Hand-over note after the visit to the spray contractors' co-operative

They treat small, steep and wet fields where a tractor can't go, and want a folding six-rotor drone that sprays crops from a 16 L tank. Two people bring it in a van, fly, refill, change the battery and fly again all day.

What they need:
- Payload 16 kg of liquid, put out at 2 L/min or more.
- Ten minutes in the air on one battery with a full tank at the start.
- Total thrust at least twice the full weight, for gusts on slopes.
- Take-off from a pad 2.7 m across, blade tips included.
- For the van: no more than 1.2 m across in any direction and 0.7 m high, standing on its own feet with the battery in. Folding is by hand, without tools.
- No more than 25 kg with battery and empty tank, as two people lift it.
- A filler opening of at least 80 mm, for pouring from a can.
- A firm landing with a full tank, taken as 2 g.
- Pesticide mist, sun, mud, and rinsing with clean water every evening.

It must take the battery packs they already own: 44.4 V, 22 Ah, 236 x 168 x 116 mm, 6.1 kg. A pack must change without tools.

We expect 2,000 a year. It is a middle-priced working machine: they compare prices, but a day lost in the season costs them more.

Our factory moulds plastics, casts aluminium and assembles by hand. Two limits matter. We can't cut or mould anything filled with carbon fibre. Our injection tools have no unscrewing or collapsing cores.

## Design

**1. What the brief fixes in numbers**

I budget 21.6 kg with the battery and an empty tank. With 16 kg of liquid the weight is 37.6 x 9.81 = 369 N, so hovering takes 62 N a rotor and the thrust target takes 123 N. The design cases are:
- one rotor at its peak, 150 N upward at the end of its arm;
- a 2 g landing, 369 x 2 / 4 = 184 N on each of four legs.

The pack holds 44.4 x 22 = 977 Wh. With a fifth kept back, ten minutes allow about 4,700 W.

**2. Propeller size, between the battery and the van**

In a hexagon the distance between neighbouring rotors equals their distance from the centre. I choose 762 mm propellers at 814 mm, which leaves 52 mm between tips. Hovering takes 2.3 N m at 2,500 rpm, or 602 W a shaft and about 4,400 W from the battery.
- At 660 mm, power rises to about 4,400 x 762 / 660 = 5,080 W, which gives 9.2 minutes: too short.
- At 864 mm the rotors move out by 102 mm, and the machine spans 2 x (916 + 432) = 2,696 mm. That leaves 2 mm a side on the pad: too tight.

**3. Arms that fold downward**

The pivot is 422 mm from the centre and 392 mm from the rotor.
- Folded sideways by 90°, the rotor axes lie √(422² + 392²) = 576 mm out. With the motors that is 1.24 m: too wide.
- Folded sideways by 100°, they lie 524 mm out. With the guards that is 1.17 m, just inside the limit, but each guard stops about 30 mm from the next arm's lock, which needs a hand round it.
- Folded down, everything stays within about 525 mm of the centre.

This sets the leg height. The pivots stand 463 mm above the floor, and 463 − 392 − 63 leaves 8 mm under the motor guards.

**4. A body of two plates**

The arm root takes 150 x (814 − 141) = 101 N m. A single 5 mm plate, about 99 mm wide there, would see 101,000 / (99 x 5² / 6) = 245 MPa, too much for laminate. Two 2.5 mm phenolic laminate plates, 43 mm apart, turn the moment into 2.35 kN of push and pull in their own plane. Die-cast saddles between the plates hold the arms.

The inner arm is an eight-sided 6063 extrusion, 35 mm across flats. Flats key it, and inner ribs give the hinge screws 6.6 mm of thread. Reckoned only as a 35 x 2 round tube, it sees 98 N m / 1,619 mm³ = 60 MPa at the outer clamp. The outer arm is 35 x 2 laminate tube with 30 MPa where it leaves the hinge.

**5. A fold joint that locks by hand**

A ribbed union nut draws the two end faces together, which takes up the play in the M5 pivot bolt. Four turns free it. An O-ring drags on the barrel against vibration.

Drag alone isn't enough: if a nut worked loose, the arm could drop with its blades still turning. So a nylon rocker between two ears of the inner hinge puts a tooth between the nut's ribs, and a silicone pad under its hub holds it where the thumb leaves it. Squeezed with about 20 N, the pad drags with 20 x 0.2 x 5 = 20 N mm even when wet, about a hundred times what the catch's own weight does. With 24 ribs on a 4 mm pitch, the nearest gap is at most half a rib away, or 4 / 24 / 2 = 0.08 mm along the thread. The ribs have upright sides, so they don't push the tooth out. At 5 N m it sees 5,000 / 23.5 = 213 N on 5 x 0.9 mm, or 47 MPa. A thumb on the tail lifts the tooth before the nut is turned, and a thumb on the nose presses it home once the nut is tight.

**6. Tank between the legs, battery on the tank**

A battery under the tank would hang 139 − 116 = 23 mm above the ground, with no room for outlet or pump. On top, it slides in from the rear on two rails, drops between stops and is strapped. The HDPE tank has 3 mm walls, a floor that drains to a sump and a 97 mm filler bore. It hangs from four clamps on the legs, so on the ground its weight goes straight to the skids.

**7. Need against capacity at the main moving joints**

- Rotor: 2.3 N m hovering and 5.7 at 3,900 rpm. The direct-drive motor gives 3 rated and 6 peak. At 100 rpm/V the peak draws about 60 A from an 80 A controller. Two 6901 bearings carry the shaft.
- Fold: 150 x 392 = 59 N m about the pivot. At the end faces it is 55 N m, or about 1.4 kN across the joint.
- Blade pivot: disc springs press with 140 N. 140 x 0.2 x 7 mm x 2 faces = 0.4 N m, enough to hold a blade where the hand leaves it.
- Pump: 2.4 L/min at 3 bar is 12 W of flow from a 60 W unit.

**8. Leads, hoses and bought parts**

Two power leads and a signal lead run inside each arm, with loose turns beyond the fold. The six peaks add up to 360 A; the battery plug bears 400 A for 10 s, then the flight controller throttles back. Liquid passes a strainer, pump, flowmeter and three tees to four nozzles. Their rods hang in silicone roots that bend when struck. Motors, controllers, pump, nozzles, radars, camera and radio are bought.

**9. Making it at 2,000 a year**

- Phenolic plates: drilled and routed, with rounded corners for the cutter.
- Phenolic tubes: sawn. One jig drills both ends of the arm tube, which sets the rotor upright.
- ASA shells: injection-moulded with 2° of draft, parted at arm height so that each half forms half of every arm port.
- PA6-GF30 inner hinge halves, nut catches, tees, clamps, guards and blades: injection-moulded, with slides for bores and drilling where fit matters.
- A380 saddles, outer hinge halves and motor pods: die-cast with draft, then drilled or bored where a fit or thread needs it.
- Tank: rotationally moulded in one piece with its neck. Twenty brass inserts cut their thread in blind sockets, so no screw pierces the wall.
- PP filler cap: moulded with plain lands. Its thread is cut on a lathe, since no core of ours would unscrew.
- 6061 hubs: forged, then milled where the blade springs need an exact height.
- 5052 brackets: laser-cut.

**10. Assembly and service**

1. Screw saddles, leg sockets and power board to the lower plate.
2. Build the arms on the bench. Bond, rivet and cure the tube before its nut goes on. Once the nut is tight, stick on the pad, set the catch over it and press in its pin.
3. Lay the arms in from above, cap them, plug them in and close the upper plate.
4. Add the lower shell, the deck, the finished tank, legs and skids.
5. Fit rods and hoses, canopy, battery and propellers.

Eight screws open the canopy, four free a propeller, and the spray tips unscrew by hand.

**11. Check against the brief**

An arm that came loose would drop with its blades still turning. Before release the fold joint, with its nut and catch, must pass an endurance run at hovering thrust, with short bursts to the peak.

- Payload 16 kg: met in thrust, as the full weight of 369 N takes well under half of the peak 6 x 150 = 900 N. The tank's 16 L mark lies at 317 mm, below its 344 mm top.
- Flow 2 L/min: 2.4 at 3 bar by the tips' rating; pump pressure to be tested.
- Ten minutes: 977 x 0.8 / 4,400 = 10.7 minutes by calculation; to be tested, as the 7% to spare rests on an estimated power and a fresh pack.
- Thrust: to be tested. By the motors' torque it reaches, for gusts of up to 10 s, 900 / 369 = 2.4 times the weight. After that the plug's 180 A limits it to about 1.5 times, and the motors' rated 3 N m to about 1.3 if it lasts. Still to be worked out: the moulded blades' strength at 3,900 rpm, and whether a sagging pack gives the 39 V this takes before losses.
- Pad 2.7 m: met, 2.39 m.
- Folded size: met, about 1.05 m across and 0.60 m high.
- Hand folding: met. Swing the blades back along the arm, slip the holder over their tips, press each catch and release its nut by four turns; on the four spray arms, also bend the rod inward past floor and skid.
- Mass 25 kg: met by the 21.6 kg budget, with 3.4 kg to spare; the first machine must be weighed.
- Filler 80 mm: met, 97 mm.
- Battery: met in size. The pack sits on its rails with 1 mm of play, and strap and plug need no tools. Whether their packs have this plug and its current gauge, and give 360 A, must be asked.
- 2 g landing: to be tested. If neither ground nor tank keeps the legs from spreading, they see 184 N x 162 mm / 363 mm³ = 82 MPa at the sockets, against roughly 100 MPa for such tube.
- Mist, sun, mud and rinsing: to be tested. The leg slots in the belly stay open, so the power board needs varnish, which isn't specified yet; nor are sun-proof grades of HDPE and nylon. Mud needs a trial too.
- Middle price: not costed; parts, tools and labour must be priced before release.
- Factory limits: met, as no made part holds carbon fibre and the cap's thread is turned.

Weak spots that stay open:
- Hand torque on the union nut gives less than 1 kN, so the joint may open slightly, at peak thrust and perhaps even in hover. That force squeezes the parts by only about 0.01 mm, so a nut turned back by 0.08 mm to let the catch in loses all of it, and some play returns to the joint. It needs more clamping force and a springy seat that yields by well over 0.08 mm.
- The nut catches don't fall in by themselves. One left up leaves only the O-ring's drag, so all six need a look before each take-off; a spring must be added to shut them.
- Laminate tube is not stiff. At 8 GPa the outer arm bends about 8 mm at peak thrust; its resonance must be measured.
- Eight millimetres under the folded guards suits level ground only; longer legs must give more, and the height limit leaves 0.1 m.
- The tank's M6 sockets leave 2.4 mm of wall outside the thread. Each carries 235 x 2.4 / 4 = 141 N at peak thrust and needs a pull test.
- The cap's thread overlaps by about 1.6 mm, and by less on a small neck, whose tolerance must be set.
- The screws that hold the hubs to the motors rely on threadlocker; their grip at peak torque must be worked out.
- Pulling the battery plug is the only isolation, and it lies inside the ring of blades: a cut-off worked from outside is needed.

design.py (build123d, millimetres) builds the pieces and their assembly, and ends with product, the parts list, where each made piece names the folder of its shop programs. Its other words: bodies: what moves as one, the first standing still; joins: how the copies of a body hold; joints: a tree, each at 0 in the pose drawn; stops: copies that meet at the end of a range; cables: drawn only; order: each copy with the way it comes from, and how far; show: about six seconds of the product at work; carries: the load of its use; yearly: how many are made in a year; spec: the ratings, loads, sizes and flows of such a product; drives: what moves each axis; tools: tool points with their payload; balances: it walks, flies, swims or balances. Part 1 of 4:

FILE: design.py
"""Folding six-rotor crop sprayer, 16 L. Filler and camera point to -x; blades are stowed in their holders."""
import math
from functools import cache

from build123d import *


# Layout
ARM_Z = 490  # arm axes above the floor
ROTOR_R = 814
ARM_ANGLES = (30, 90, 150, 210, 270, 330)
VALVE_ANGLES = {90: 180, 150: 45, 210: 90, 270: 160}  # arms with a spray rod, and where its drip valve points
DRAFT, SHUT_OFF = 1.5, 4  # on walls, and where the two halves of a tool shut on each other
SHEET_T = 3.04  # anchors and brackets
TAP_DEPTH, TAP_DRILL_DEPTH = 12, 14
PEG_D, PEG_HOLE = 4.9, 5  # cast pegs that key the arms

# Shells, from the seam at the height of the arms
SHELL_WALL = 2
PORT_R, PORT_HALF, PORT_NOTCH = 178, 38, 43
NOSE_X, WAIST = 186, (62, 150)
BELLY_Z, BILGE_Z, BILGE_INSET = -40, -30, 11
LIP_H, LIP_WALL, LIP_PLAY = 9, 1.2, 0.2
CANOPY_TIERS = [  # roof: (x, height, radius) of its arch on the centre line, and its fall to each side; flank: (x, half width) at FLANK_Z
    ((-5, 85, 510), 17, [(-200, 200), (200, 200)]),
    ((-5, 90, 510), 15, [(-200, 76), (3, 147), (200, 73)]),
    ((0, 90, 480), 11, [(-200, 66), (-14, 125), (40, 100), (200, 66)]),
]
FLANK_Z, FLANK_LEAN, RIM_ROUND, INSIDE_FILLET = 50, 40, 2, 1.2
SCOOP_ARCHES = [(0, (7, 76, 425)), (35, (4, 77, 440)), (70, (-1, 79, 465))]  # y, arch: the channel between the ribs dips to nose and tail
CREST_R, CREST_X, CREST_DEPTH = 345, 10, 14
CRESTS = [(0, 81, 30, 30), (57, 81, 30, 19), (-57, 81, 19, 30)]  # y, height, slope to each side
RIM_SCREW_Z, RIM_END_Y, RIM_HOLE, RIM_PILOT = 5, 38, 2.5, 1.7
SHELL_POSTS = [(x, y) for x in (-122, 122) for y in (-18, 18)]
CAMERA_POSTS = [(-161, -20), (-161, 20)]
LEAD_HOLE, LEAD_SLOT, LEAD_BORE = (0, -142), (52, 26), (34, 18)  # the battery plug passes the slot, and a slit grommet closes it
CABLE_HOLE_X, CABLE_HOLE_D, LEG_SLOT_Y = 141, 25, 99

# Plate stack
PLATE_T, DECK_T = 2.5, 2
PLATE_GAP = 43
LOBE_R, LOBE_HALF, SCALLOP_R, SCALLOP_HALF = 171, 34, 146, 26
OPENING_R, DECK_R, DECK_SCREW_R, PRESS_NUT_HOLE = 88, 105, 96, 4.2
POST_ANGLES = (60, 120, 240, 300)
CLAMP_RADII, SADDLE_SCREW_Y, CAP_SCREW_Y = (119, 163), 28.5, 21.5
CLAMP_T, SADDLE_POST, SADDLE_WEB, SADDLE_LEDGE, CAP_FOOT, CAP_LAND = 9, 6, 3, 3, 4, 17.5
BOARD_R, BOARD_T, BOARD_POST_R, BOARD_LIFT, TRAY_LIFT = 64, 2, 58, 5, 15
SOCKET_R, SOCKET_PITCH, PLUS_SIDE = 41, 10.9, -1  # XT90 arm sockets, and the side of the arm's axis on which plus lies
AUX_X, AUX_Y, AUX_PITCH = 54, 8, 5  # XT30 sockets
AUX_OUTLETS = [(0, -AUX_Y), (0, AUX_Y), (180, 0)]  # pump, power module, camera
LEAD_TIE_Y, LEAD_TIE_HALF = -108, 9.4
LEAD_WINDOW_Y, LEAD_WINDOW = -56, (40, 88)
BATTERY_PADS, BATTERY_PAD_HOLE, LEAD_D = [(-10.5, -24), (10.5, -24)], 6.8, 8.5  # 6 AWG leads

# Arms and folding joints, along the arm from the pivot bolt
INNER_AF, INNER_BEVEL, INNER_WALL, INNER_START = 35, 9, 2, 104
LAND_W, LAND_T = 8, 6.6  # ribs in the extrusion that take the hinge screws
TUBE_D, TUBE_WALL = 35, 2
COIL_START, COIL_R = 500, 10.5  # slack in the leads, from the middle of the body
FOLD_R, PIVOT_Z, FOLD_ANGLE = 422, -27, 90
SLEEVE_AF, SLEEVE_X, FORK_X, SOCKET_END = 42, -72, -26, -24
SLEEVE_SCREWS, CLIP_HOLE, STOP_X = (-61, -35), (4.4, 28.5), -6.6
COLLAR_X, JOINT_X, BARREL_END, COLLAR_L = 9, 23, 65, 60
COLLAR_THREAD, COLLAR_TURNS = 42.2, 4
THREAD_PITCH, GROOVE_DEPTH, GROOVE_TIP, GROOVE_ANGLE, RELIEF_W = 4, 1.4, 1.7, 30, 6  # stub trapezoidal
COLLAR_D, COLLAR_BORE, COLLAR_EYE, COLLAR_RIBS = 48, 39.8, 35.5, 24
COLLAR_RIB_L, COLLAR_NECK_D, COLLAR_BEAD_D = 43, 42.4, 45
RING_Z, RING_ID, RING_CORD, RING_GROOVE = 24, 39, 1.5, 2  # O-ring in the collar
CATCH_HALF, CATCH_TAIL, CATCH_TOOTH, CATCH_LIFT = 14.2, 27, (11, 16, 23, 26), 12  # rocker that keeps the collar from turning back
CATCH_PIN, CATCH_HUB, CATCH_PAD = (3, 36), 10, (1.7, 7.1)  # its pin, pressed into the ears, its round hub, and the place of the pad under that
FIT_LAND, FIT_PLAY, LEAD_IN = 10, 0.03, 2  # parallel lands in the inner hinge: width, play a side, ramp at the mouth
BARREL_BORE = TUBE_D + 0.2  # bored, for an even line of epoxy
RIVET_X, RIVET_D, RIVET_HOLE, RIVET_HEAD, RIVET_SINK, RIVET_SEAT = 56, 3.2, 3.3, 6.7, 1, 19.3  # countersunk, under the collar
BARREL_D, TONGUE_W, TONGUE_TOP, HEEL_L, TUBE_SEAT, STOP_WALL = 39.5, 16, -4, 11.5, 31, 4.5

# Drive unit, from the rotor axis at the height of the arm
POD_R, POD_DEPTH, POD_TOP, POD_WALL = 43, 23, 6, 2
NECK_X, NECK_HALF, TUBE_END, CAP_END = -94, 27, -52, -48
NECK_SLOTS = (-76, -62)
POD_PEG_X = -70
DRAIN_ANGLE, DRAIN_R, DRAIN_D = 17, 37, 3  # in the pod's floor, low with the arm out or folded
NECK_SCREWS = [(x, y) for x in (-87, -78) for y in (-23.3, 23.3)]
MOTOR_PCD, MOTOR_SCREW_ANGLES = 75, (45, -45, 135, -135)  # motor foot, 4 x M4
PHASE_X, LAMP_X, PAD_T = 20, -47, 3
BELL_D, BELL_Z, BELL_TOP = 89, 14, 44
STATOR_D, STATOR_H, STATOR_Z, SLOTS, POLES = 81, 20, 17, 36, 42
FLUX_RING_TOP = BELL_TOP - 6.5  # seam between the bell and its steel ring
SHAFT_D, BEARING_D, BEARING_W, BEARING_ZS = 12, 24, 6, (11, 32)  # two 6901 bearings
GUARD_R, GUARD_TOP, GUARD_T, GUARD_FOOT, GUARD_LEAN, GUARD_POSTS = 54, 36, 3, 4.2, 2.5, (-68, -34, 0, 34, 68)
LIMITER_D, LIMITER_FLANGE, LIMITER_T = 6.4, 10, 0.8  # steel sleeves in the guard's foot

# Propeller, from the top of the bell
BLADE_PIVOT, BLADE_FOLD = 36, 93
BOLT_D, BOLT_THREAD, BOLT_SEAT, BOLT_HEAD = 8, 6, 2, (13, 3)  # shoulder screw, and how deep its shoulder stands in the bar
DISC_OD, DISC_ID, DISC_T, DISC_H = 16, 8.2, 0.4, 0.6  # DIN 2093 C, 0.9 high when free; two in series press with 140 N
ROOT_R, ROOT_T, SHIM_D, SHIM_T = 11, 5.8, 20, 1
HUB_FOOT, HUB_UNDER, HUB_EAR, BAR_SCREW = 5, 4, 9, 20.5
BAR_T, BAR_H, BAR_RIB = 5, 8, 12
HUB_PILOT, FORGE_STOCK, FORGE_DRAFT = (SHAFT_D + 0.1, 3), 1, 3
HUB_SCREWS = [(x, y) for x in (-11.5, 11.5) for y in (-8, 8)]

# Each propeller lifts about 63 N at 2500 rpm for 2.3 N m, which hovers the full sprayer, and 150 N at 3900 rpm for 5.7 N m.
BLADE_ROWS = [  # from the pivot: trailing edge, leading edge, thickness, pitch angle, camber
    (4, -9.6, 9.6, 5.1, 0, 0), (20, -12, 12, 5.3, 6, 0), (40, -18, 16, 5, 17, 1.2), (62, -29, 19, 4.8, 22, 2.6), (90, -31, 20, 4.5, 21, 3),
    (130, -29, 21, 4.2, 17.5, 3), (180, -25, 20, 3.8, 14, 2.7), (230, -21, 18, 3.2, 12, 2.3), (280, -17, 15, 2.6, 10, 1.9),
    (320, -12.5, 11, 2.1, 9, 1.4), (345, -7, 6, 1.6, 8, 0.6),
]
HOLDER_R, HOLDER_T = 526, 18

# Spray rods, down from the arm
ROD_D, ROD_WALL, ROD_L, ROD_TOP, ROD_INLET_Z, ROD_INLET_D = 14, 1, 183, -40, -96, 8
ROD_ROOT_L, ROD_SCREW, HOSE_SLOPE = 57, 15, 35
ROD_FLANGE, ROD_SPACER, WASHER_T, ROD_PIP_D, ROD_PIP_Z = 5.6, 5, 0.8, 4, 20
NOZZLE_Z, NOZZLE_SCREW = ROD_TOP - ROD_L - 7, 12.5

# Landing gear
LEG_D, LEG_WALL, LEG_X, LEG_LEAN = 18, 2, 65, 22
SKID_Y, SKID_L, SKID_PLUG, FOAM_D, FOAM_BORE, FOAM_L = 268, 450, 5, 34, 17, 145
FITTING_D, SOCKET_L, SOCKET_FLANGE, SOCKET_BOLT_Z, SOCKET_PCD = 24, 52, 5, -40, 35
TEE_H, TEE_L, TEE_CORE, TEE_EAR, TEE_EAR_HALF, EAR_HALF = 48, 32, 16, (16, 40), 7.5, 4.5
TEE_SEAT, TEE_MOUTH, TEE_SOCKET = LEG_D - 0.03, 19.5, 18.26  # the skid's reamed seat, the lead-ins, and the leg's socket (23/32 inch drill)
CLAMP_H, CLAMP_LUG, CLAMP_REACH, CLAMP_FOOT, CLAMP_PINCH = 26, 24, 29, 4.5, (-16, 12)
PLUG_ALONG, PLUG_X, PLUG_PAD, PLUG_HOLDER_H = 370, 57, -15, 40  # the battery plug, on the near rear leg
PLUG_SCREWS, PLUG_PINCH = [(17, -10), (17, 10)], 16

# Tank
TANK_WALL, TANK_ROUND = 3, 6
TANK_HEAD = 0.05  # bar: the tank is vented, and bears only its liquid at 2 g
SUMP_Z, BELT_Z, TANK_TOP, TANK_HALF = 139, 277, 344, 156  # the facets meet in one crease at the belt
STERN = [(32, SUMP_Z), (206, 164)]  # the floor drains forward to the sump
TANK_SIDE = [(-148, TANK_TOP), (-163, BELT_Z), (-124, SUMP_Z), *STERN, (226, BELT_Z), (206, TANK_TOP)]
TANK_END = [(TANK_TOP, 133), (BELT_Z, TANK_HALF), (215, TANK_HALF - 4), (SUMP_Z, 64)]  # z, half width
TANK_CORNERS = {135: [(TANK_TOP, 177), (BELT_Z, 202), (SUMP_Z, 157)], 45: [(TANK_TOP, 189), (BELT_Z, 213), (SUMP_Z, 190)]}  # azimuth: z, distance
TRAY_Z, TRAY_X, TRAY_HALF = 318.5, (-118, 130), 92  # it flares out to the rear, where the battery slides in
LEDGE_Z, LEDGE_Y, LEDGE_HALF = 268, 124, 78
LEDGE_FLARE, LEDGE_LEAN = 25, 14
GRIP_Z, GRIP_Y = 240, 138  # recess under each ledge
FILLER_X, FILLER_Z, FILLER_LEAN, FILLER_D, FILLER_H = -236, 335, 8, 119, 25
FILLER_PITCH, FILLER_DEPTH, FILLER_CREST, FILLER_FLANK = 6, 2.5, 1.2, 30  # one turn of a jar thread
FILLER_PLAY, FILLER_START, FILLER_BORE, FILLER_ROUNDS, FILLER_TAPER, CAP_TURNS = 0.9, 13, 97, (2, 3.5), 1, 4
SNOUT_R, SNOUT_BLEND, CHIN, CHIN_SLOPE = 66, 16, (-212, 212), 29
LEVEL_MARKS = (196, 207, 217, 226, 236, 245, 253, 288, 297, 306, 317)  # litres: 3 to 9 on the corner, 13 to 16 beside the filler
OUTLET_X, OUTLET_D, OUTLET_H, OUTLET_THREAD, OUTLET_PITCH = 6, 36, 14, 20.955, 25.4 / 14  # G1/2, ISO 228
OUTLET_HOLE, OUTLET_BORE, WELD_D, WELD_T = 25, 19, 48, 4  # the boss's pilot and flange
CAP_D, CAP_H, CAP_FLUTES, CAP_WALL, CAP_RING_R = 129, 26, 14, 3, 57
CAP_GROOVE, CAP_THREAD_L, CAP_CHAMFER, CAP_DRAFT = 1.6, 13, 2, 0.6  # floor and length of its thread, lead-in, draft of the bore
CAP_SKIRT, CAP_HOLLOW_D = 3.5, 22  # wall at each lobe, and the hollow behind it
GASKET_W, GASKET_T, GASKET_SQUEEZE, GASKET_LIP, GASKET_STRETCH = 8, 5, 1.5, 3, 1
VENT_D, VENT_WALL, VENT_BOSS = 6, 2.5, 4
INSERTS = {4: (9, 7, 6, 8), 6: (13, 10, 8.8, 11)}  # screw-in inserts by thread: flange, outer thread, socket, length in the tank
NUT_FLANGE, SOCKET_SPARE = 1.5, 2  # height of their flange, and room under them in the blind socket
BATTERY = (236, 168, 116)
BATTERY_X = 14
RAIL_Y, RAIL_W, RAIL_T, RAIL_FLOOR, RAIL_PLAY = 55, 20, 5.5, 1.5, 1  # the screw heads lie 1.8 under the battery
RAIL_WALL, RAIL_HOLLOW = 2.5, 200
RAIL_STOP, RAIL_HEEL = (4, 9), (12, 3.5)  # length and height of the front stop and the rear heel
BATTERY_SCREWS = [(x, y) for x in (BATTERY_X - 108, BATTERY_X + 108) for y in (-RAIL_Y, RAIL_Y)]
PUMP_X, PUMP_Y, PUMP_SCREWS = 135, 25, [(x, y) for x in (-22, 22) for y in (-30, 30)]
ALTIMETER_X, ALTIMETER_SCREW, RADAR_SCREW, ANCHOR_SCREW, ANCHOR_Z = -52, 40, 18, 21, 253
STRAP_W, STRAP_T, STRAP_SLOT_Y = 25, 2, 74
TROUGH_R, TROUGH_DEPTH = 60, 4.5  # way of the strap under the battery plate

# Sensors
MAST_ANGLE, MAST_R, MAST_D, MAST_L = 210, 250, 6.35, 78
MAST_SEAT, MAST_BOSS, MAST_PINCH = 22, 37, -25
CAMERA_X, CAMERA_SCREW = -200, 15
ANTENNA_AT, ANTENNA_GRIP = (0, -11.9, 14), 3.8
SMA_D, SMA_PITCH, SMA_HOLE, SMA_NUT_H = 6.35, 25.4 / 36, 6.5, 2  # SMA bulkhead, 1/4-36 UNS

# Worked out from the sizes above
PLATE_Z = PLATE_GAP / 2 + PLATE_T
SADDLE_R, CLAMP_SPAN = sum(CLAMP_RADII) / 2, CLAMP_RADII[1] - CLAMP_RADII[0]
SKID_Z = FOAM_D / 2
LEG_SPAN = (ARM_Z - PLATE_Z - SKID_Z) / math.cos(math.radians(LEG_LEAN))
LEG_FOOT, LEG_L = LEG_D / 2, 460
INNER_L = FOLD_R + SOCKET_END - INNER_START
OUTER_L = ROTOR_R + TUBE_END - FOLD_R - TUBE_SEAT
FORK_HALF, FORK_GAP = SLEEVE_AF / 2 + 0.2, TONGUE_W + 0.4
SPRING_TOP = HUB_EAR + 2 * DISC_H
HUB_TOP = SPRING_TOP + ROOT_T + 2 * SHIM_T
BOLT_L, HUB_STEP = HUB_TOP + BOLT_SEAT - HUB_UNDER, BLADE_PIVOT - ROOT_R - 0.1
BLADE_Z = BELL_TOP + SPRING_TOP + SHIM_T + ROOT_T / 2
BATTERY_Z = TRAY_Z + NUT_FLANGE + PLATE_T + RAIL_T
FILLER_ROOT = FILLER_D - 2 * FILLER_DEPTH
CAP_ROOT, CAP_CREST = FILLER_D + 2 * FILLER_PLAY, FILLER_ROOT + 2 * FILLER_PLAY
CAP_RELIEF = CAP_ROOT + 0.2
CAP_Z = FILLER_H + GASKET_T - GASKET_SQUEEZE + CAP_WALL - CAP_H
CAP_LIFT = (CAP_GROOVE - FILLER_CREST) / 2 + FILLER_PLAY * math.tan(math.radians(FILLER_FLANK)) - 0.03  # the gasket lifts the cap against the flanks
CAP_START = (FILLER_START + CAP_LIFT - CAP_Z) % FILLER_PITCH

CUT, KEEP = Mode.SUBTRACT, Mode.INTERSECT
X, Y, Z = Vector(1, 0, 0), Vector(0, 1, 0), Vector(0, 0, 1)
FLIP, ALONG_X, ACROSS = Rot(180, 0, 0), Rot(0, 90, 0), Plane((0, 0, 0), Z, X)


def tan(degrees):
    return math.tan(math.radians(degrees))


def cos(degrees):
    return math.cos(math.radians(degrees))


def polar(angle, radius, across=0):
    c, s = math.cos(math.radians(angle)), math.sin(math.radians(angle))
    return radius * c - across * s, radius * s + across * c


def leg_y(z):
    return SKID_Y - (z - SKID_Z) * tan(LEG_LEAN)


def both_sides(half):
    """An outline that is symmetric about its first axis."""
    return [*half, *((x, -y) for x, y in reversed(half) if y)]


def oblong(x0, x1, y0, y1):
    return [(x0, y0), (x1, y0), (x1, y1), (x0, y1)]


def octagon(x0, x1, half, corner):
    return both_sides([(x1, half - corner), (x1 - corner, half), (x0 + corner, half), (x0, half - corner)])


def inset(points, by):
    """The same outline with every side moved inward."""
    ring = [Vector(*p) for p in points]
    hand = math.copysign(1, sum(a.cross(b).Z for a, b in zip(ring, ring[1:] + ring[:1])))
    normals = [Z.cross(b - a).normalized() * hand for a, b in zip(ring[-1:] + ring, ring)]
    moved = [p + (m + n) * (by / (1 + m.dot(n))) for p, m, n in zip(ring, normals, normals[1:] + normals[:1])]
    return [(p.X, p.Y) for p in moved]


def arm_section(across=INNER_AF):
    half = INNER_AF / 2
    return inset(octagon(-half, half, half, INNER_BEVEL), half - across / 2)


def outline(points, plane=Plane.XY, radius=0):
    with BuildSketch(plane) as sketch:
        Polygon(*points, align=None)
        if radius:
            fillet(sketch.vertices(), radius)
    return sketch.sketch


def prism(points, start, end, lean=0, radius=0, plane=Plane.XY, mode=Mode.ADD):
    """Feature: an outline or sketch extruded from start to end along the plane's normal, with a draft of lean degrees."""
    base = plane.offset(start)
    sketch = outline(points, base, radius) if isinstance(points, list) else base * points
    with BuildPart() as feature:
        extrude(sketch, end - start, dir=plane.z_dir)
        if lean:
            sides = [face for face in feature.faces() if abs(face.normal_at().dot(plane.z_dir)) < 0.5]
            draft(sides, base, math.copysign(lean, lean * (end - start)))
    return add(feature.part, mode=mode)


def peg(d, length, at=(0, 0, 0), way=Z, lean=0, mode=Mode.ADD):
    """Feature: a round boss or hole from a point along a direction, with a draft of lean degrees."""
    standing = (Align.CENTER, Align.CENTER, Align.MIN)
    with Locations(Plane(at, z_dir=way)):
        if lean:
            return Cone(d / 2, d / 2 - length * tan(lean), length, align=standing, mode=mode)
        return Cylinder(d / 2, length, align=standing, mode=mode)


def tapped_m3(at, way):
    """Feature: a blind M3 hole."""
    peg(3, TAP_DEPTH, at, way, mode=CUT)
    peg(2.5, TAP_DRILL_DEPTH, at, way, mode=CUT)


def turned(profile, at=(0, 0, 0), way=Z, mode=Mode.ADD):
    """Feature: a profile of (radius, height) revolved about an axis."""
    frame = Plane(at, z_dir=way)
    with BuildPart() as feature:
        revolve(outline(profile, Plane(at, frame.x_dir, -frame.y_dir)), Axis(at, way))
    return add(feature.part, mode=mode)


def faceted(rows, mode=Mode.ADD):
    """Feature: flat facets through rows of (height, outline) whose sides are parallel."""
    rings = [[Vector(x, y, z) for x, y in points] for z, points in rows]
    sides = [[low[k - 1], low[k], high[k], high[k - 1]] for low, high in zip(rings, rings[1:]) for k in range(len(low))]
    return add(Solid(Shell([Face(Wire.make_polygon(corners)) for corners in (rings[0], *sides, rings[-1])])), mode=mode)


def creases(body, hollow=None):
    """The edges at which two faces meet at an angle: all of them, or only the hollow or the raised ones."""
    normals = {}
    for face in body.faces():
        for edge in face.edges():
            normals.setdefault(edge, []).append(face.normal_at(edge @ 0.5))
    folded = {edge: both[0] - both[-1] for edge, both in normals.items() if both[0].dot(both[-1]) < 0.999}
    return [edge for edge, across in folded.items() if hollow is None or body.is_inside(edge @ 0.5 + across.normalized() * 0.3) == hollow]


def tube(d, wall, length):
    with BuildPart() as part:
        with BuildSketch():
            Circle(d / 2)
            Circle(d / 2 - wall, mode=CUT)
        extrude(amount=length)
    return part.part


# ---------------------------------------------------------------- Body

SHELL_QUARTER = [(NOSE_X, 0), polar(30, PORT_R, -PORT_HALF), polar(30, PORT_R, PORT_HALF), WAIST, (PORT_HALF - 2, PORT_R)]
SHELL_PLAN = both_sides([*SHELL_QUARTER, *((-x, y) for x, y in reversed(SHELL_QUARTER))])
SHELL_DRAFT = 2


def wall_plane(side, share, sx, sy, z):
    """A place on the outside of the shells' wall, with its normal pointing out."""
    a, b = (Vector(x * sx, y * sy) for x, y in SHELL_QUARTER[side:side + 2])
    out = (b - a).cross(Z).normalized() * (sx * sy)
    lean = tan(SHELL_DRAFT)
    return Plane(a + (b - a) * share - out * (abs(z) * lean) + Z * z, Z.cross(out), out + Z * math.copysign(lean, z))


RIM_SCREWS = [wall_plane(side, share, sx, sy, RIM_SCREW_Z)
              for side, share in ((0, RIM_END_Y / SHELL_QUARTER[1][1]), (2, 0.45)) for sx in (-1, 1) for sy in (-1, 1)]
ANTENNA_SEATS = [wall_plane(2, 0.72, -1, sy, -14) for sy in (-1, 1)]


def port_side(z):
    """Half the width of an arm port at a height above or below the seam."""
    return PORT_NOTCH / 2 + 0.5 - z * tan(SHUT_OFF)


def port_notches(way, mode=CUT):
    side = [(port_side(z), z * way) for z in (-12, PORT_NOTCH / 2)]
    with PolarLocations(0, 6, ARM_ANGLES[0]):
        prism([*side, *((-y, z) for y, z in side[::-1])], PORT_R - 7, PORT_R + 2, radius=2, plane=Plane.YZ, mode=mode)


def canopy_flanks(flank, wall, mode=Mode.ADD):
    faceted([(z, both_sides([(x, y - (z - FLANK_Z) * tan(FLANK_LEAN) - wall / cos(FLANK_LEAN)) for x, y in flank])) for z in (-5, 95)], mode)


def canopy_tier(arch, fall, flank, wall):
    x, crown, radius = arch
    centre, r = (x, 0, crown - radius), radius - wall / cos(fall)
    roof = both_sides([(r, 0), (r - 200 * tan(fall), 200), (radius - 130, 200)])
    with BuildPart() as tier:
        canopy_flanks(flank, wall)
        revolve(outline(roof, Plane(centre, Z.rotate(Axis.Y, -40), X.rotate(Axis.Y, -40))), Axis(centre, Y), 80, mode=KEEP)
    return tier.part


def scoop_section(y, x, crown, radius, wall):
    with BuildSketch(Plane.XZ.offset(-y)) as section:
        with BuildLine():
            arch = CenterArc((x, crown - radius), radius - wall, 55, 70)
            Polyline(arch @ 0, arch @ 0 + Y * 120, arch @ 1 + Y * 120, arch @ 1)
        make_face()
    return section.sketch


def flank_edges(body, hollow):
    flanks = body.faces().filter_by(GeomType.PLANE).filter_by(lambda face: face.normal_at().Z > 0.5).edges()
    return [edge for edge in creases(body, hollow) if edge in flanks]


@cache
def canopy_body(wall=0):
    """The canopy's skin, or with a wall the room under it. The ribs stay crisp outside; every inside corner is rounded."""
    tiers = [canopy_tier(*tier, wall) for tier in CANOPY_TIERS]
    arches = [*((-y, arch) for y, arch in SCOOP_ARCHES[:0:-1]), *SCOOP_ARCHES]
    with BuildPart() as crests:
        for y, height, left, right in CRESTS:
            r, centre = CREST_R - 1.1 * wall, (CREST_X, 0, height - CREST_R)
            section = [(y - CREST_DEPTH / tan(left), r - CREST_DEPTH), (y, r), (y + CREST_DEPTH / tan(right), r - CREST_DEPTH)]
            revolve(outline(section, Plane(centre, Y, X.rotate(Axis.Y, -30)), wall / 2), Axis(centre, Y), 62)
        canopy_flanks(CANOPY_TIERS[-1][2], wall, KEEP)
    with BuildPart() as body:
        for tier in tiers:
            add(tier)
        loft([scoop_section(y, *arch, wall) for y, arch in arches], mode=CUT)
        add(crests.part)
        if not wall:
            prism(inset(SHELL_PLAN, -4), 0, 88, mode=KEEP)
            fillet(flank_edges(body.part, hollow=True), INSIDE_FILLET)
        prism(inset(SHELL_PLAN, wall), 0, 88, SHELL_DRAFT, 7 - wall, mode=KEEP)
        sides = body.faces().filter_by(lambda face: abs(face.normal_at().Z) < 0.1).edges()
        rim = [edge for edge in creases(body.part) if edge in sides and edge.center().Z > 1]
        if wall:
            fillet(rim + [edge for edge in flank_edges(body.part, hollow=False) if edge not in sides], INSIDE_FILLET)
        else:
            fillet(rim, RIM_ROUND)
    return body.part


def make_canopy(drilled=True):
    outside, room = canopy_body(), canopy_body(SHELL_WALL)
    with BuildPart() as canopy:
        add(outside)
        add(room, mode=CUT)
        port_notches(1)
        if drilled:
            with Locations(*RIM_SCREWS):
                peg(RIM_HOLE, 5, (0, 0, 1), -Z, mode=CUT)
    return canopy.part


def belly_body(side, floor):
    with BuildPart() as body:
        rows = [(0, side), (BILGE_Z + floor / 2, side - BILGE_Z * tan(SHELL_DRAFT)), (BELLY_Z + floor, BILGE_INSET + floor / 2)]
        faceted([(z, inset(SHELL_PLAN, by)) for z, by in rows])
        fillet([edge for edge in body.edges() if edge.center().Z < -1], 6 - floor)
    return body.part


def make_lower_shell(drilled=True):
    lip = SHELL_WALL + LIP_PLAY
    side, floor = lip + LIP_WALL + 0.6, BELLY_Z + SHELL_WALL
    outside, room = belly_body(0, 0), belly_body(side, SHELL_WALL)
    with BuildPart() as hollow:
        add(room)
        prism(inset(SHELL_PLAN, side - 0.3), 0, LIP_H, -0.7, 4)
        with Locations(*[Plane((seat.origin.X, seat.origin.Y, 0), seat.x_dir, Z) for seat in RIM_SCREWS]):
            prism(oblong(-2.9, 2.9, 1, 11), floor - 1, LIP_H - 0.5, 0.6, mode=CUT)  # ribs for the canopy screws
    with BuildPart() as shell:
        add(outside)
        prism(inset(SHELL_PLAN, lip), 0, LIP_H, SHELL_DRAFT, 5)
        add(hollow.part, mode=CUT)
        port_notches(-1)
        with Locations(*SHELL_POSTS):
            peg(6.5, -PLATE_Z - floor, (0, 0, floor), lean=1)
            peg(2.4, 12, (0, 0, -PLATE_Z), -Z, 0.5, CUT)
        with Locations(*CAMERA_POSTS):
            peg(6.5, 7, (0, 0, floor), lean=1)
            peg(2.3, 10, (0, 0, BELLY_Z), mode=CUT)
        with BuildSketch(Plane.XY.offset(BELLY_Z)):
            with Locations(LEAD_HOLE):
                SlotOverall(*LEAD_SLOT)
            with Locations((-CABLE_HOLE_X, 0)):
                Circle(CABLE_HOLE_D / 2)
            with GridLocations(2 * LEG_X, 2 * LEG_SLOT_Y, 2, 2):
                SlotOverall(44, 29, rotation=90)
        extrude(amount=SHELL_WALL, mode=CUT)
        if drilled:
            with Locations(*RIM_SCREWS):
                peg(RIM_PILOT, 12, way=-Z, mode=CUT)
    return shell.part


PLATE_PLAN = [point for a in ARM_ANGLES for point in (
    polar(a, LOBE_R, -LOBE_HALF), polar(a, LOBE_R, LOBE_HALF), polar(a + 30, SCALLOP_R, -SCALLOP_HALF), polar(a + 30, SCALLOP_R, SCALLOP_HALF))]
SADDLE_SCREWS, CAP_SCREWS = ([polar(a, r, side * y) for a in ARM_ANGLES for r in CLAMP_RADII for side in (-1, 1)] for y in (SADDLE_SCREW_Y, CAP_SCREW_Y))
SOCKET_HOLES = [polar(a, SOCKET_PCD / 2) for a in (45, 135, 225, 315)]
LEG_TOPS = [(side * x, -side * leg_y(ARM_Z - PLATE_Z)) for side in (1, -1) for x in (-LEG_X, LEG_X)]
SOCKET_SCREWS = [(x + u, y + v) for x, y in LEG_TOPS for u, v in SOCKET_HOLES]
BOARD_POSTS = [polar(a, BOARD_POST_R) for a in POST_ANGLES]
DECK_SCREWS = [polar(a, DECK_SCREW_R) for a in POST_ANGLES]


def circles(d, centres):
    with Locations(*centres):
        Circle(d / 2, mode=CUT)


def make_upper_plate():
    with BuildPart() as plate:
        with BuildSketch():
            add(outline(PLATE_PLAN, radius=8))
            add(outline([polar(15 + 30 * k, OPENING_R) for k in range(12)], radius=8), mode=CUT)
            circles(3.2, SADDLE_SCREWS)
            circles(PRESS_NUT_HOLE, DECK_SCREWS)
            circles(6, CAP_SCREWS)  # the key reaches the root caps here
            circles(7, SHELL_POSTS)  # the driver reaches the shell screws here
        extrude(amount=PLATE_T)
    return plate.part


def make_lower_plate():
    with BuildPart() as plate:
        with BuildSketch():
            add(outline(PLATE_PLAN, radius=8))
            circles(3.2, SADDLE_SCREWS + SOCKET_SCREWS + SHELL_POSTS)
            circles(PRESS_NUT_HOLE, BOARD_POSTS + [(side * LEAD_TIE_HALF, LEAD_TIE_Y) for side in (-1, 1)])
            circles(30, [(-SCALLOP_R, 0), (SCALLOP_R, 0)])
            with Locations((0, LEAD_WINDOW_Y)):
                RectangleRounded(*LEAD_WINDOW, 8, mode=CUT)
        extrude(amount=PLATE_T)
    return plate.part


def make_deck():
    with BuildPart() as deck:
        with BuildSketch():
            add(outline([polar(30 * k, DECK_R) for k in range(12)], radius=8))
            circles(3.4, DECK_SCREWS)
            with GridLocations(96, 76, 2, 2), GridLocations(16, 0, 2, 1):
                SlotOverall(30, 8, rotation=90, mode=CUT)
        extrude(amount=DECK_T)
    return deck.part


def make_controller_tray():
    with BuildPart() as tray:
        with BuildSketch():
            RectangleRounded(70, 112, 6)
            circles(3.4, BOARD_POSTS)
        extrude(amount=DECK_T)
    return tray.part


def make_power_board():
    with BuildPart() as board:
        with BuildSketch():
            RegularPolygon(BOARD_R, 6, major_radius=False)
            circles(3.2, BOARD_POSTS)
            circles(BATTERY_PAD_HOLE, BATTERY_PADS)
            circles(3.8, [polar(a, SOCKET_R, side * SOCKET_PITCH / 2) for a in ARM_ANGLES for side in (-1, 1)])
            circles(1.9, [polar(a, AUX_X, y + side * AUX_PITCH / 2) for a, y in AUX_OUTLETS for side in (-1, 1)])
        extrude(amount=BOARD_T)
    return board.part


def saddle_channel():
    half, flat, post = INNER_AF / 2, INNER_AF / 2 - INNER_BEVEL, SADDLE_SCREW_Y - SADDLE_POST / 2
    return both_sides([(PLATE_GAP / 2, post + 0.2), (SADDLE_LEDGE, post), (SADDLE_LEDGE, half + 1), (0.3 - flat, half + 0.3), (-half - 0.3, flat - 0.3)])


def make_root_saddle(drilled=True):
    """Stands between the plates, and hands them the arm's moment through two webs. With two caps it grips the arm on the bevels; a peg holds it lengthwise."""
    high, post_out, end = PLATE_GAP / 2, SADDLE_SCREW_Y + SADDLE_POST / 2 + 0.5, (CLAMP_SPAN + CLAMP_T) / 2
    with BuildPart() as saddle:
        for z in (-high, high):
            prism(oblong(-end, end, -post_out, post_out), SADDLE_LEDGE, z, 0.6, 1.5)
            prism(oblong(CLAMP_T - end, end - CLAMP_T, SADDLE_WEB - post_out, post_out - SADDLE_WEB), SADDLE_LEDGE, z, -1, 1.5, mode=CUT)
        prism(saddle_channel(), -end, end, plane=ACROSS, mode=CUT)
        peg(PEG_D, INNER_WALL + 0.5, (-CLAMP_SPAN / 2, 0, -INNER_AF / 2 - 0.3), lean=2)
        if drilled:
            with GridLocations(CLAMP_SPAN, 2 * SADDLE_SCREW_Y, 2, 2):
                for way in (Z, -Z):
                    tapped_m3(way * high, -way)
            with GridLocations(CLAMP_SPAN, 2 * CAP_SCREW_Y, 2, 2):
                tapped_m3(Z * SADDLE_LEDGE, -Z)
    return saddle.part


def make_root_cap(drilled=True):
    half, flat, edge = INNER_AF / 2, INNER_AF / 2 - INNER_BEVEL, CAP_SCREW_Y + 3.6
    side = [(half + 3.6, half - 1), (CAP_LAND, half + 0.6), (CAP_LAND, edge), (CAP_FOOT, edge), (CAP_FOOT, half + 0.5),
            (flat - 0.5, half + 0.5), (half + 0.3, flat - 0.3)]
    with BuildPart() as cap:
        for way in (-1, 1):
            prism(both_sides(side), 0, way * CLAMP_T / 2, 0.6, 0.8, ACROSS)
        if drilled:
            with GridLocations(0, 2 * CAP_SCREW_Y, 1, 2):
                peg(3.2, CAP_LAND, mode=CUT)
    return cap.part


def make_port_seal():
    high = PORT_NOTCH / 2
    neck = inset(both_sides([(port_side(0), 0), (port_side(high), high), (-port_side(high), high), (-port_side(0), 0)]), -0.6)
    with BuildPart() as seal:
        prism(oblong(-26, 26, -25, 25), 0, 3, 15, 7)
        prism(neck, -5, 0, radius=2.5)
        prism(arm_section(INNER_AF - 0.4), -5, 3, mode=CUT)
    return seal.part


# ---------------------------------------------------------------- Arms

SLEEVE_SEATS = [Rot(turn, 0, 0) * Pos(x, 0, SLEEVE_AF / 2) for turn in (-90, 0, 90) for x in SLEEVE_SCREWS]
RIVET_SEATS = [Rot(turn, 0, 0) * Pos(RIVET_X, 0, RIVET_SEAT) for turn in (-90, 90)]
ROOT_PEG = Vector(CLAMP_RADII[0] - INNER_START, 0, -INNER_AF / 2)
TUBE_PEG = Vector(TUBE_D / 2, 0, OUTER_L + POD_PEG_X - TUBE_END)


def arm_bore():
    wall, land, half = INNER_AF / 2 - INNER_WALL, INNER_AF / 2 - LAND_T, LAND_W / 2
    flat = arm_section(2 * wall)[0][1]
    rib = [(wall, -half - 0.5), (land, 0.5 - half), (land, half - 0.5), (wall, half + 0.5)]
    return [polar(turn, *point) for turn in (0, 90, 180, 270) for point in ((wall, -flat), *(rib if turn < 270 else ()), (wall, flat))]


def make_inner_arm():
    with BuildPart() as arm:
        prism(arm_section(), 0, INNER_L, plane=Plane.YZ)
        prism(arm_bore(), 0, INNER_L, plane=Plane.YZ, mode=CUT)
        with Locations((FOLD_R - INNER_START, 0, 0)), Locations(*SLEEVE_SEATS):
            peg(4, LAND_T + 5, way=-Z, mode=CUT)
        peg(PEG_HOLE, INNER_WALL, ROOT_PEG, mode=CUT)
    return arm.part


def thread_turn(narrow, wide, width, flank, pitch):
    """One turn of a thread's groove or ridge about z, from the radius at which it has that width to the one at which it is widest."""
    tip, foot = width / 2, width / 2 + abs(wide - narrow) * tan(flank)
    section = outline([(narrow, -tip), (narrow, tip), (wide, foot), (wide, -foot)], Plane.XZ)
    return sweep(section, Edge.make_helix(pitch, pitch, narrow), is_frenet=True, mode=Mode.PRIVATE)


def thread_groove(floor, mouth, start):
    """Feature: the groove of the collar's thread, from the radius of its floor to that of its mouth."""
    turn = thread_turn(floor, mouth, GROOVE_TIP, GROOVE_ANGLE / 2, THREAD_PITCH)
    for k in range(-1, COLLAR_TURNS):
        add(Pos(0, 0, start + k * THREAD_PITCH) * turn, mode=CUT)


def hinge_spigot():
    r, end = COLLAR_THREAD / 2, JOINT_X - COLLAR_X
    with BuildPart() as spigot:
        turned([(0, -0.4), (r - 1.6, -0.4), (r, 1.2), (r, end - 1.6), (r - 1.6, end), (0, end)])
        thread_groove(r - GROOVE_DEPTH, r + 0.3, THREAD_PITCH / 2 - 0.12)  # the flanks bear on the side that draws the joint shut
    return spigot.part


def hinge_socket():
    """The room for the inner arm, which bears on a land on each flat, and under it for the tongue's heel."""
    face = INNER_AF / 2 + FIT_PLAY
    land = [(SOCKET_END, face), (SLEEVE_X + LEAD_IN, face), (SLEEVE_X, face + 0.7), (SOCKET_END, face + 0.7)]
    with BuildPart() as room:
        prism(arm_section(INNER_AF + 0.3), SOCKET_END, SLEEVE_X, -0.5, 1.6, Plane.YZ)
        with Locations(*[Rot(90 * k, 0, 0) for k in range(4)]):
            prism(land, -FIT_LAND / 2, FIT_LAND / 2, plane=Plane.XZ, mode=CUT)
        peg(33.8, STOP_X - STOP_WALL - SOCKET_END, (SOCKET_END, 0, 0), X, 0.6)
        prism(oblong(-FORK_GAP / 2, FORK_GAP / 2, -40, -SLEEVE_AF / 2 - 0.1), STOP_X, SLEEVE_X, -0.5, plane=Plane.YZ)
    return room.part


def hinge_mouth():
    """The way of the leads over the wall that stops the heel, the slot for the tongue, and the gap between the ears."""
    with BuildPart() as room:
        peg(34.3, JOINT_X - STOP_X + STOP_WALL, (JOINT_X, 0, 0), -X, 0.8)
        prism(oblong(-20, 20, -20, TONGUE_TOP - 1), STOP_X - STOP_WALL, STOP_X, 2, plane=Plane.YZ, mode=CUT)
        prism(oblong(-FORK_GAP / 2, FORK_GAP / 2, -40, -10), STOP_X, JOINT_X, -0.5, plane=Plane.YZ)
        prism(oblong(-14.5, 14.5, SLEEVE_AF / 2 + 0.6, 40), -13, JOINT_X, -0.5, plane=Plane.YZ)
    return room.part


def make_inner_hinge(drilled=True):
    half = SLEEVE_AF / 2
    flat = half - INNER_BEVEL - 2
    section = [(0, half), (flat, half - 0.2), (half, flat), (half, -flat), (flat, 0.2 - half), (0, -half)]
    section += [(-y, z) for y, z in section[-2:0:-1]]
    fork = [(FORK_X, PIVOT_Z - 7), (3.5, PIVOT_Z - 7), (COLLAR_X - 0.6, PIVOT_Z), (COLLAR_X - 0.6, -6), (FORK_X, -6)]
    ear = [(-12, 8), (COLLAR_X - 0.6, 8), (COLLAR_X - 0.6, 33), (0, 33)]
    pockets = [  # floor, outline
        (11.5, [(-23, -31.5), (-5.8, -31.5), (-6.6, -28.3), (-23, -26)]), (11.5, [(-23, -24), (-6.6, -26.3), (-5.8, -22.1), (-23, -18.1)]),
        (17.5, [(-23, -16.2), (-5.7, -20.2), (-5.7, -8.5), (-23, -8.5)]), (11.8, [(-22.5, -15.9), (-6.1, -19.7), (-6.1, -13.7), (-22.5, -13.7)]),
        (17.5, [(-4, -21.6), (6.3, -23.9), (6.3, -8.5), (-4, -8.5)]), (12.5, [(-3.6, -21.3), (5.9, -23.4), (5.9, -14), (-3.6, -14)]),
        (15, [(-6, 12), (5.5, 12), (5.5, 22), (-1.5, 22)]), (10.5, [(-3.6, 15.3), (5, 15.3), (5, 18.6), (-2, 18.6)]),
    ]
    spigot = Pos(COLLAR_X, 0) * ALONG_X * hinge_spigot()
    with BuildPart() as hinge:
        prism(section, SLEEVE_X, COLLAR_X - 0.4, plane=Plane.YZ)
        for side in (-1, 1):
            prism(fork, 0, side * FORK_HALF, 1, 3, Plane.XZ)
            prism(ear, 0, side * (half - 2), 1, 3.5, Plane.XZ)
        peg(16, 1.2, (sum(SLEEVE_SCREWS) / 2, 0, half - 0.4), lean=20)
        add(spigot)
        add([hinge_socket(), hinge_mouth()], mode=CUT)
        for side in (-1, 1):
            for floor, pocket in pockets:
                prism(pocket, side * (half + 1), side * floor, 1, 0.8, Plane.XZ, CUT)
            peg(4.9, 14, (0, side * FORK_HALF, PIVOT_Z), -side * Y, 0.6, CUT)
        if drilled:
            peg(5.1, 50, (0, -25, PIVOT_Z), Y, mode=CUT)
            peg(CATCH_PIN[0] - 0.04, 50, (CLIP_HOLE[0], -25, CLIP_HOLE[1]), Y, mode=CUT)
            with Locations(*SLEEVE_SEATS):
                peg(4.3, 5, way=-Z, mode=CUT)
    return hinge.part


def make_outer_hinge(drilled=True):
    heel, root = PIVOT_Z - HEEL_L, JOINT_X + 2
    tongue = [(-6, heel), (2, heel), (8.3, -30), (8.3, -19.5), (9.5, -17.8), (root, -17.8), (root, TONGUE_TOP), (2, TONGUE_TOP - 0.5), (-6, -16)]
    pocket = [(0, -20), (3, -20), (6, -13.2), (JOINT_X - 0.6, -13.2), (JOINT_X - 0.6, -8.8), (4, -8.8), (-1, -16)]
    r, bore = BARREL_D / 2, BARREL_BORE / 2
    with BuildPart() as window:  # the arm's plug passes through it
        peg(30, TUBE_SEAT - JOINT_X, (TUBE_SEAT, 0, 0), -X, 3)
        prism(oblong(-20, 20, TONGUE_TOP, 20), TUBE_SEAT, JOINT_X, 3, plane=Plane.YZ, mode=KEEP)
    with BuildPart() as hinge:
        turned([(0, JOINT_X), (r - 0.5, JOINT_X), (r, JOINT_X + 0.5), (r, BARREL_END - 0.3), (r - 0.3, BARREL_END),
                (bore + 0.5, BARREL_END), (bore - 0.1, BARREL_END - LEAD_IN), (bore - 0.48, TUBE_SEAT), (0, TUBE_SEAT)], way=X)
        add(window.part, mode=CUT)
        with Locations(*RIVET_SEATS):
            turned([(0, -RIVET_SINK), (RIVET_D / 2, -RIVET_SINK), (RIVET_HEAD / 2, 0), (RIVET_HEAD / 2 + 0.5, 1), (0, 1)], mode=CUT)
        prism(oblong(-8, 8, -13.4, -8.6), TUBE_SEAT, JOINT_X + 3.5, 5, 1.8, Plane.YZ, CUT)  # cores out the root of the tongue
        for side in (-1, 1):
            prism(oblong(JOINT_X - 1, JOINT_X - 0.06, -21, TONGUE_TOP - 0.5), 0, side * 21, -0.55, plane=Plane.XZ, mode=CUT)
            prism(tongue, 0, side * TONGUE_W / 2, DRAFT, 0.8, Plane.XZ)
            peg(3, 5.5, (-1.4, -side * TONGUE_W / 2, heel + 4.5), side * Y, 4, CUT)
            prism(pocket, side * TONGUE_W / 2, side * 3, 4, 1.6, Plane.XZ, CUT)
            peg(4.4, TONGUE_W / 2, (0, -side * TONGUE_W / 2, PIVOT_Z), side * Y, 3, CUT)
        if drilled:
            peg(5.1, 20, (0, -10, PIVOT_Z), Y, mode=CUT)
            peg(BARREL_BORE, BARREL_END - TUBE_SEAT, (TUBE_SEAT, 0, 0), X, mode=CUT)
            peg(RIVET_HOLE, BARREL_D, (RIVET_X, -r, 0), Y, mode=CUT)
    return hinge.part


COLLAR_SECTION = [polar(360 / COLLAR_RIBS * (k + share), COLLAR_D / 2 - depth)
                  for k in range(COLLAR_RIBS) for share, depth in ((0.25, 0), (0.75, 0), (0.75, 1), (1.25, 1))]  # upright sides hold the catch
COLLAR_BEADS = [(0, 6.5), (0, 5.2), (0.8, 4.2), (0.8, 3.4), (0, 2.4), (0, 1), (1, 0)]  # two beads: depth, distance from the end
COLLAR_OUTSIDE = [(COLLAR_D / 2 - 1.2, 0), (COLLAR_D / 2 + 0.2, 1.4), (COLLAR_D / 2 + 0.2, COLLAR_RIB_L), (COLLAR_NECK_D / 2, COLLAR_RIB_L + 7),
                  (COLLAR_NECK_D / 2, COLLAR_L - 8), *((COLLAR_BEAD_D / 2 - depth, COLLAR_L - back) for depth, back in COLLAR_BEADS)]
COLLAR_THREAD_L, COLLAR_SHOULDER = JOINT_X - COLLAR_X, BARREL_END - COLLAR_X


def make_lock_collar():
    """A union nut: it draws the outer hinge half against the inner one. An O-ring drags on the barrel, and the catch keeps the nut from turning back."""
    bore, relief = COLLAR_BORE / 2, COLLAR_BORE / 2 + GROOVE_DEPTH + 0.1
    with BuildPart() as collar:
        prism(COLLAR_SECTION, 0, COLLAR_L)
        turned([*COLLAR_OUTSIDE, (COLLAR_EYE / 2, COLLAR_L), (COLLAR_EYE / 2, COLLAR_SHOULDER), (bore, COLLAR_SHOULDER), (bore, relief - bore), (relief, 0)], mode=KEEP)
        peg(2 * relief, RELIEF_W, (0, 0, COLLAR_THREAD_L), mode=CUT)
        peg(RING_ID + 2 * RING_CORD, RING_GROOVE, (0, 0, RING_Z), mode=CUT)
        thread_groove(bore + GROOVE_DEPTH, bore - 0.3, 0)
    return collar.part


def make_lock_catch(drilled=True):
    """A rocker between the inner hinge's ears. Its tooth stands between two ribs of the collar, and a thumb on its tail lifts it."""
    x, z = CLIP_HOLE
    rocker = [(17, 24.6), (17, 30.5), (-22, 30.5), (-22, CATCH_TAIL), (3, CATCH_TAIL), (6, 24.6)]
    with BuildPart() as catch:
        for side in (-1, 1):
            prism(oblong(x - 3.5, x + 3.5, z - 3.5, z + 3.5), 0, side * CATCH_HALF, 1, 2.5, Plane.XZ)
            prism(rocker, 0, side * 8, 1, 0.8, Plane.XZ)
            prism(oblong(*CATCH_TOOTH), 0, side * 1.2, 1, plane=Plane.XZ)
            peg(CATCH_HUB, 8, (x, 0, z), side * Y, 1)
        for side in (-1, 1):
            peg(2.9, CATCH_HALF, (x, side * CATCH_HALF, z), -side * Y, 0.3, CUT)
        if drilled:
            peg(3.2, 40, (x, -20, z), Y, mode=CUT)
    return catch.part


def make_outer_arm():
    """The holes for the hinge's rivets and the pod's peg set the rotor upright."""
    with BuildPart() as arm:
        add(tube(TUBE_D, TUBE_WALL, OUTER_L))
        peg(RIVET_HOLE, 2 * TUBE_D, (0, -TUBE_D, RIVET_X - TUBE_SEAT), Y, mode=CUT)
        peg(PEG_HOLE, 2 * TUBE_WALL, TUBE_PEG + X, -X, mode=CUT)
    return arm.part


def make_blade_holder():
    half = [(70, 0), (74, 48), (58, 57), (28, 54), (-28, 35), (-28, 26), (-12, 12.5), (0, 12.5)]
    with BuildPart() as holder:
        with BuildSketch():
            add(outline(both_sides(half), radius=3))
            Circle(TUBE_D / 2 - 1.2, mode=CUT)
            for side in (-1, 1):
                add(outline([(z, side * y) for z, y in ((63, 2.5), (63, 44), (50, 44), (28, 29), (28, 12), (48, 2.5))], radius=2.5), mode=CUT)
            circles(11, [(z, 0) for z in (19, 27)])
        extrude(amount=HOLDER_T)
    return holder.part


# ---------------------------------------------------------------- Drive units

MOTOR_SCREWS = [polar(a, MOTOR_PCD / 2) for a in MOTOR_SCREW_ANGLES]
POD_DRAIN = polar(DRAIN_ANGLE, DRAIN_R)
ROD_SEAT = Pos(0, 0, -POD_DEPTH - PAD_T)
POD_GAP = 0.6  # the cap stands clear of the housing, so that the screws squeeze the tube


def pod_plan():
    with BuildSketch() as plan:
        Circle(POD_R)
        Rectangle(-NECK_X, 2 * NECK_HALF, align=(Align.MAX, Align.CENTER))
        fillet(plan.vertices().filter_by(lambda v: abs(v.Y) > 1).sort_by(Axis.X)[2:], 30)
        fillet(plan.vertices().sort_by(Axis.X)[:2], 5)
    return plan.sketch


def pod_neck(end, way):
    """Feature: half a sleeve round the arm tube."""
    with BuildPart() as neck:
        peg(TUBE_D + 5, end - NECK_X, (NECK_X, 0, 0), X)
        prism(oblong(NECK_X, end, -30, 30), 0, 25 * way, 2, mode=KEEP)
    add(neck.part)


def make_motor_mount():
    roof = POD_TOP - 2.5
    with BuildPart() as mount:
        prism(pod_plan(), 0, POD_TOP, 2)
        prism(oblong(CAP_END + 0.4, 60, -60, 60), 0, POD_TOP, 2, mode=KEEP)
        with BuildPart(mode=CUT) as room:
            peg(2 * (POD_R - POD_WALL), roof, lean=5)
            fillet(room.edges().sort_by(Axis.Z)[-1], 1)
        with Locations(*MOTOR_SCREWS):
            peg(9, roof, (0, 0, roof), -Z, 4)
            peg(4.9, POD_TOP, lean=2, mode=CUT)
        peg(16, POD_TOP, (PHASE_X, 0, 0), lean=4, mode=CUT)
    return mount.part


def make_tube_cap():
    with BuildPart() as cap:
        prism(pod_plan(), 0, POD_TOP, 2)
        pod_neck(CAP_END, 1)
        prism(oblong(NECK_X - 1, CAP_END, -40, 40), 0, 25, 2, mode=KEEP)
        turned([(0, NECK_X), (TUBE_D / 2, NECK_X), (TUBE_D / 2, TUBE_END), (0, TUBE_END + 1.5)], way=X, mode=CUT)
        with Locations(*NECK_SCREWS):
            peg(3.8, POD_TOP, lean=2, mode=CUT)
        with Locations(*[(x, 0) for x in NECK_SLOTS]):
            prism(oblong(-1.5, 1.5, -8, 8), TUBE_D / 2 + 1.6, TUBE_D, -5, mode=CUT)
        split(bisect_by=Plane.XY.offset(POD_GAP))
    return cap.part

def make_controller_housing(drilled=True):
    floor = POD_WALL - POD_DEPTH
    with BuildPart() as room:
        peg(2 * (POD_R - POD_WALL), -floor, way=-Z, lean=2)
        fillet(room.edges().sort_by(Axis.Z)[0], 1)
        with Locations(*MOTOR_SCREWS):
            peg(10, -floor, (0, 0, floor), lean=2, mode=CUT)
    with BuildPart() as housing:
        prism(pod_plan(), 0, -POD_TOP, 2)
        prism(oblong(NECK_X, NECK_X + 3, 5 - NECK_HALF, NECK_HALF - 5), 0, -2.5)  # land for the gates
        peg(2 * POD_R - 0.8, POD_DEPTH - POD_TOP, (0, 0, -POD_TOP), -Z, DRAFT)
        pod_neck(-30, -1)
        peg(13, 9, (LAMP_X, 0, -POD_DEPTH - 1), lean=-3)
        with Locations(ROD_SEAT):
            prism(oblong(-11, 11, -21, 21), 0, PAD_T + 1.5, -8, 10)
        with Locations((-21, 0)), GridLocations(5, 0, 3, 1):  # cooling fins
            prism(oblong(-1, 1, -19, 19), -POD_DEPTH, -POD_DEPTH - PAD_T, 5)
        add(room.part, mode=CUT)
        turned([(0, NECK_X), (TUBE_D / 2, NECK_X), (TUBE_D / 2, TUBE_END), (16, TUBE_END + 0.1), (16, -30), (0, -30)], way=X, mode=CUT)
        peg(PEG_D, TUBE_WALL + 0.7, (POD_PEG_X, 0, -TUBE_D / 2 - 0.3), lean=2)
        with Locations(*MOTOR_SCREWS):
            peg(4.4, POD_DEPTH, (0, 0, -POD_DEPTH), lean=-1.3, mode=CUT)
        peg(6, 10, (LAMP_X, 0, -POD_DEPTH - 1), lean=-2.5, mode=CUT)
        peg(DRAIN_D, POD_WALL, (*POD_DRAIN, -POD_DEPTH), lean=-5, mode=CUT)
        if drilled:
            with Locations(*NECK_SCREWS):
                peg(3, POD_TOP, way=-Z, mode=CUT)
            with Locations(ROD_SEAT), GridLocations(0, 2 * ROD_SCREW, 1, 2):
                peg(3, PAD_T + POD_WALL + 1, mode=CUT)
            peg(8, 10, (LAMP_X, 0, -POD_DEPTH - 1), mode=CUT)  # M8 x 0.75
    return housing.part


GUARD_H = GUARD_TOP + POD_DEPTH + GUARD_FOOT
GUARD_TOP_R = GUARD_R + (GUARD_H - GUARD_T) * tan(GUARD_LEAN)


def make_motor_guard():
    top_r, under = GUARD_TOP_R, GUARD_H - GUARD_T
    with BuildPart() as posts:
        turned([(GUARD_R - 4, 0), (GUARD_R, 0), (top_r, under), (top_r + 1, under), (top_r + 1, GUARD_H), (top_r - 3, GUARD_H)])
        with Locations(*[Rot(0, 0, a) for a in GUARD_POSTS]):
            wedges = prism(oblong(40, 70, -2.6, 2.6), 0, GUARD_H, 0.6, mode=Mode.PRIVATE)
        add(wedges, mode=KEEP)
    with BuildSketch() as lattice:
        rim = [polar(GUARD_POSTS[0], GUARD_R - 0.5, -2.2), *(polar(a, GUARD_R - 0.3) for a in GUARD_POSTS[1:-1]), polar(GUARD_POSTS[-1], GUARD_R - 0.5, 2.2)]
        Polygon((13, -36), *rim, (13, 36), align=None)
        for a, b in zip(GUARD_POSTS, GUARD_POSTS[1:]):
            near = 22 if abs(a + b) < 60 else 42
            add(outline([polar(a, near, 2.2), polar(a, GUARD_R - 4.5, 2.2), polar(b, GUARD_R - 4.5, -2.2), polar(b, near, -2.2)], radius=1), mode=CUT)
        with Locations(*MOTOR_SCREWS[:2]):
            Circle(LIMITER_FLANGE / 2 + 1)
        circles(LIMITER_D + 0.1, MOTOR_SCREWS[:2])
    with BuildPart() as guard:
        prism(lattice.sketch, 0, GUARD_FOOT, 1)
        add(posts.part)
        rail = [(top_r, under), (top_r + 6, under), (top_r + 5.95, GUARD_H - 1.4), (top_r + 2, GUARD_H), (top_r + 0.2, GUARD_H)]
        revolve(outline(rail, Plane.XZ.rotated((0, 0, GUARD_POSTS[0] - 3))), Axis.Z, GUARD_POSTS[-1] - GUARD_POSTS[0] + 6)
    return guard.part


def make_propeller_hub(machined=True):
    """Forged; its foot, its posts and both sides of each ear are milled."""
    under, ear, top = HUB_UNDER - FORGE_STOCK, HUB_EAR + FORGE_STOCK, HUB_TOP + FORGE_STOCK
    with BuildPart() as hub:
        prism(oblong(-17, 17, -15, 15), HUB_FOOT, -FORGE_STOCK, FORGE_DRAFT, 9)
        for z in (under, ear):
            prism(hub_plan(), HUB_FOOT, z, FORGE_DRAFT)
        prism(oblong(-2.5, 2.5, -BAR_SCREW, BAR_SCREW), ear, top, FORGE_DRAFT)
        with GridLocations(0, 2 * BAR_SCREW, 1, 2):
            peg(8.6, top - ear, (0, 0, ear), lean=FORGE_DRAFT)
        if machined:
            prism(oblong(-60, 60, -60, 60), 0, HUB_TOP, mode=KEEP)
            with PolarLocations(0, 2):
                for face, skin in ((HUB_UNDER, under), (HUB_EAR, ear)):
                    prism(oblong(-20, 20, HUB_STEP, 60), face, skin, mode=CUT)
                peg(4, HUB_TOP, (0, BAR_SCREW, 0), mode=CUT)
                peg(BOLT_D, HUB_TOP, (0, BLADE_PIVOT, 0), mode=CUT)
            with Locations(*HUB_SCREWS):
                peg(3.2, HUB_FOOT, mode=CUT)
            peg(*HUB_PILOT, mode=CUT)  # on the motor shaft
    return hub.part


def hub_plan():
    with BuildSketch() as plan:
        Rectangle(15, 2 * BLADE_PIVOT)
        with GridLocations(0, 2 * BLADE_PIVOT, 1, 2):
            Circle(ROOT_R)
        fillet(plan.vertices().filter_by(lambda v: abs(v.Y) < BLADE_PIVOT - 1), 10)
    return plan.sketch


def make_hub_bar(machined=True):
    """Forged with a rib. Each blade bolt stands in it with its shoulder, and ties it to the hub's ear."""
    with BuildSketch() as rib:
        SlotCenterToCenter(2 * BLADE_PIVOT, BAR_RIB, rotation=90)
    with BuildPart() as bar:
        prism(hub_plan(), -FORGE_STOCK, BAR_T, FORGE_DRAFT)
        fillet(bar.faces().sort_by(Axis.Z)[-1].edges(), 1)
        prism(rib.sketch, BAR_T, BAR_H, FORGE_DRAFT)
        fillet(bar.faces().sort_by(Axis.Z)[-1].edges(), 1.5)
        if machined:
            split(bisect_by=Plane.XY)
            with PolarLocations(0, 2):
                peg(4.3, BAR_H, (0, BAR_SCREW, 0), mode=CUT)
                peg(BOLT_THREAD, BAR_H, (0, BLADE_PIVOT, 0), mode=CUT)
                peg(BOLT_D, BOLT_SEAT, (0, BLADE_PIVOT, 0), mode=CUT)
    return bar.part


AEROFOIL = [(0, 0, 0), (0.25, 0.75, 0.24), (0.5, 1, 0.41), (0.7, 0.84, 0.5), (0.88, 0.42, 0.39), (1, 0, 0)]  # shares of chord, camber and thickness
EDGE_LAND = 1.05  # blunt edges


def blade_section(x, trailing, leading, thickness, pitch, camber):
    def skin(way):
        chord = [(trailing + (leading - trailing) * along, arch, half) for along, arch, half in AEROFOIL]
        return [(y, y * tan(pitch) + (arch - 0.5) * camber + way * (EDGE_LAND / 2 + half * (thickness - EDGE_LAND))) for y, arch, half in chord]

    back, face = skin(1), skin(-1)
    with BuildSketch(Plane.YZ.offset(x)) as section:
        with BuildLine():
            Spline(back)
            Line(back[-1], face[-1])
            Spline(face[::-1])
            Line(face[0], back[0])
        make_face()
    return section.sketch
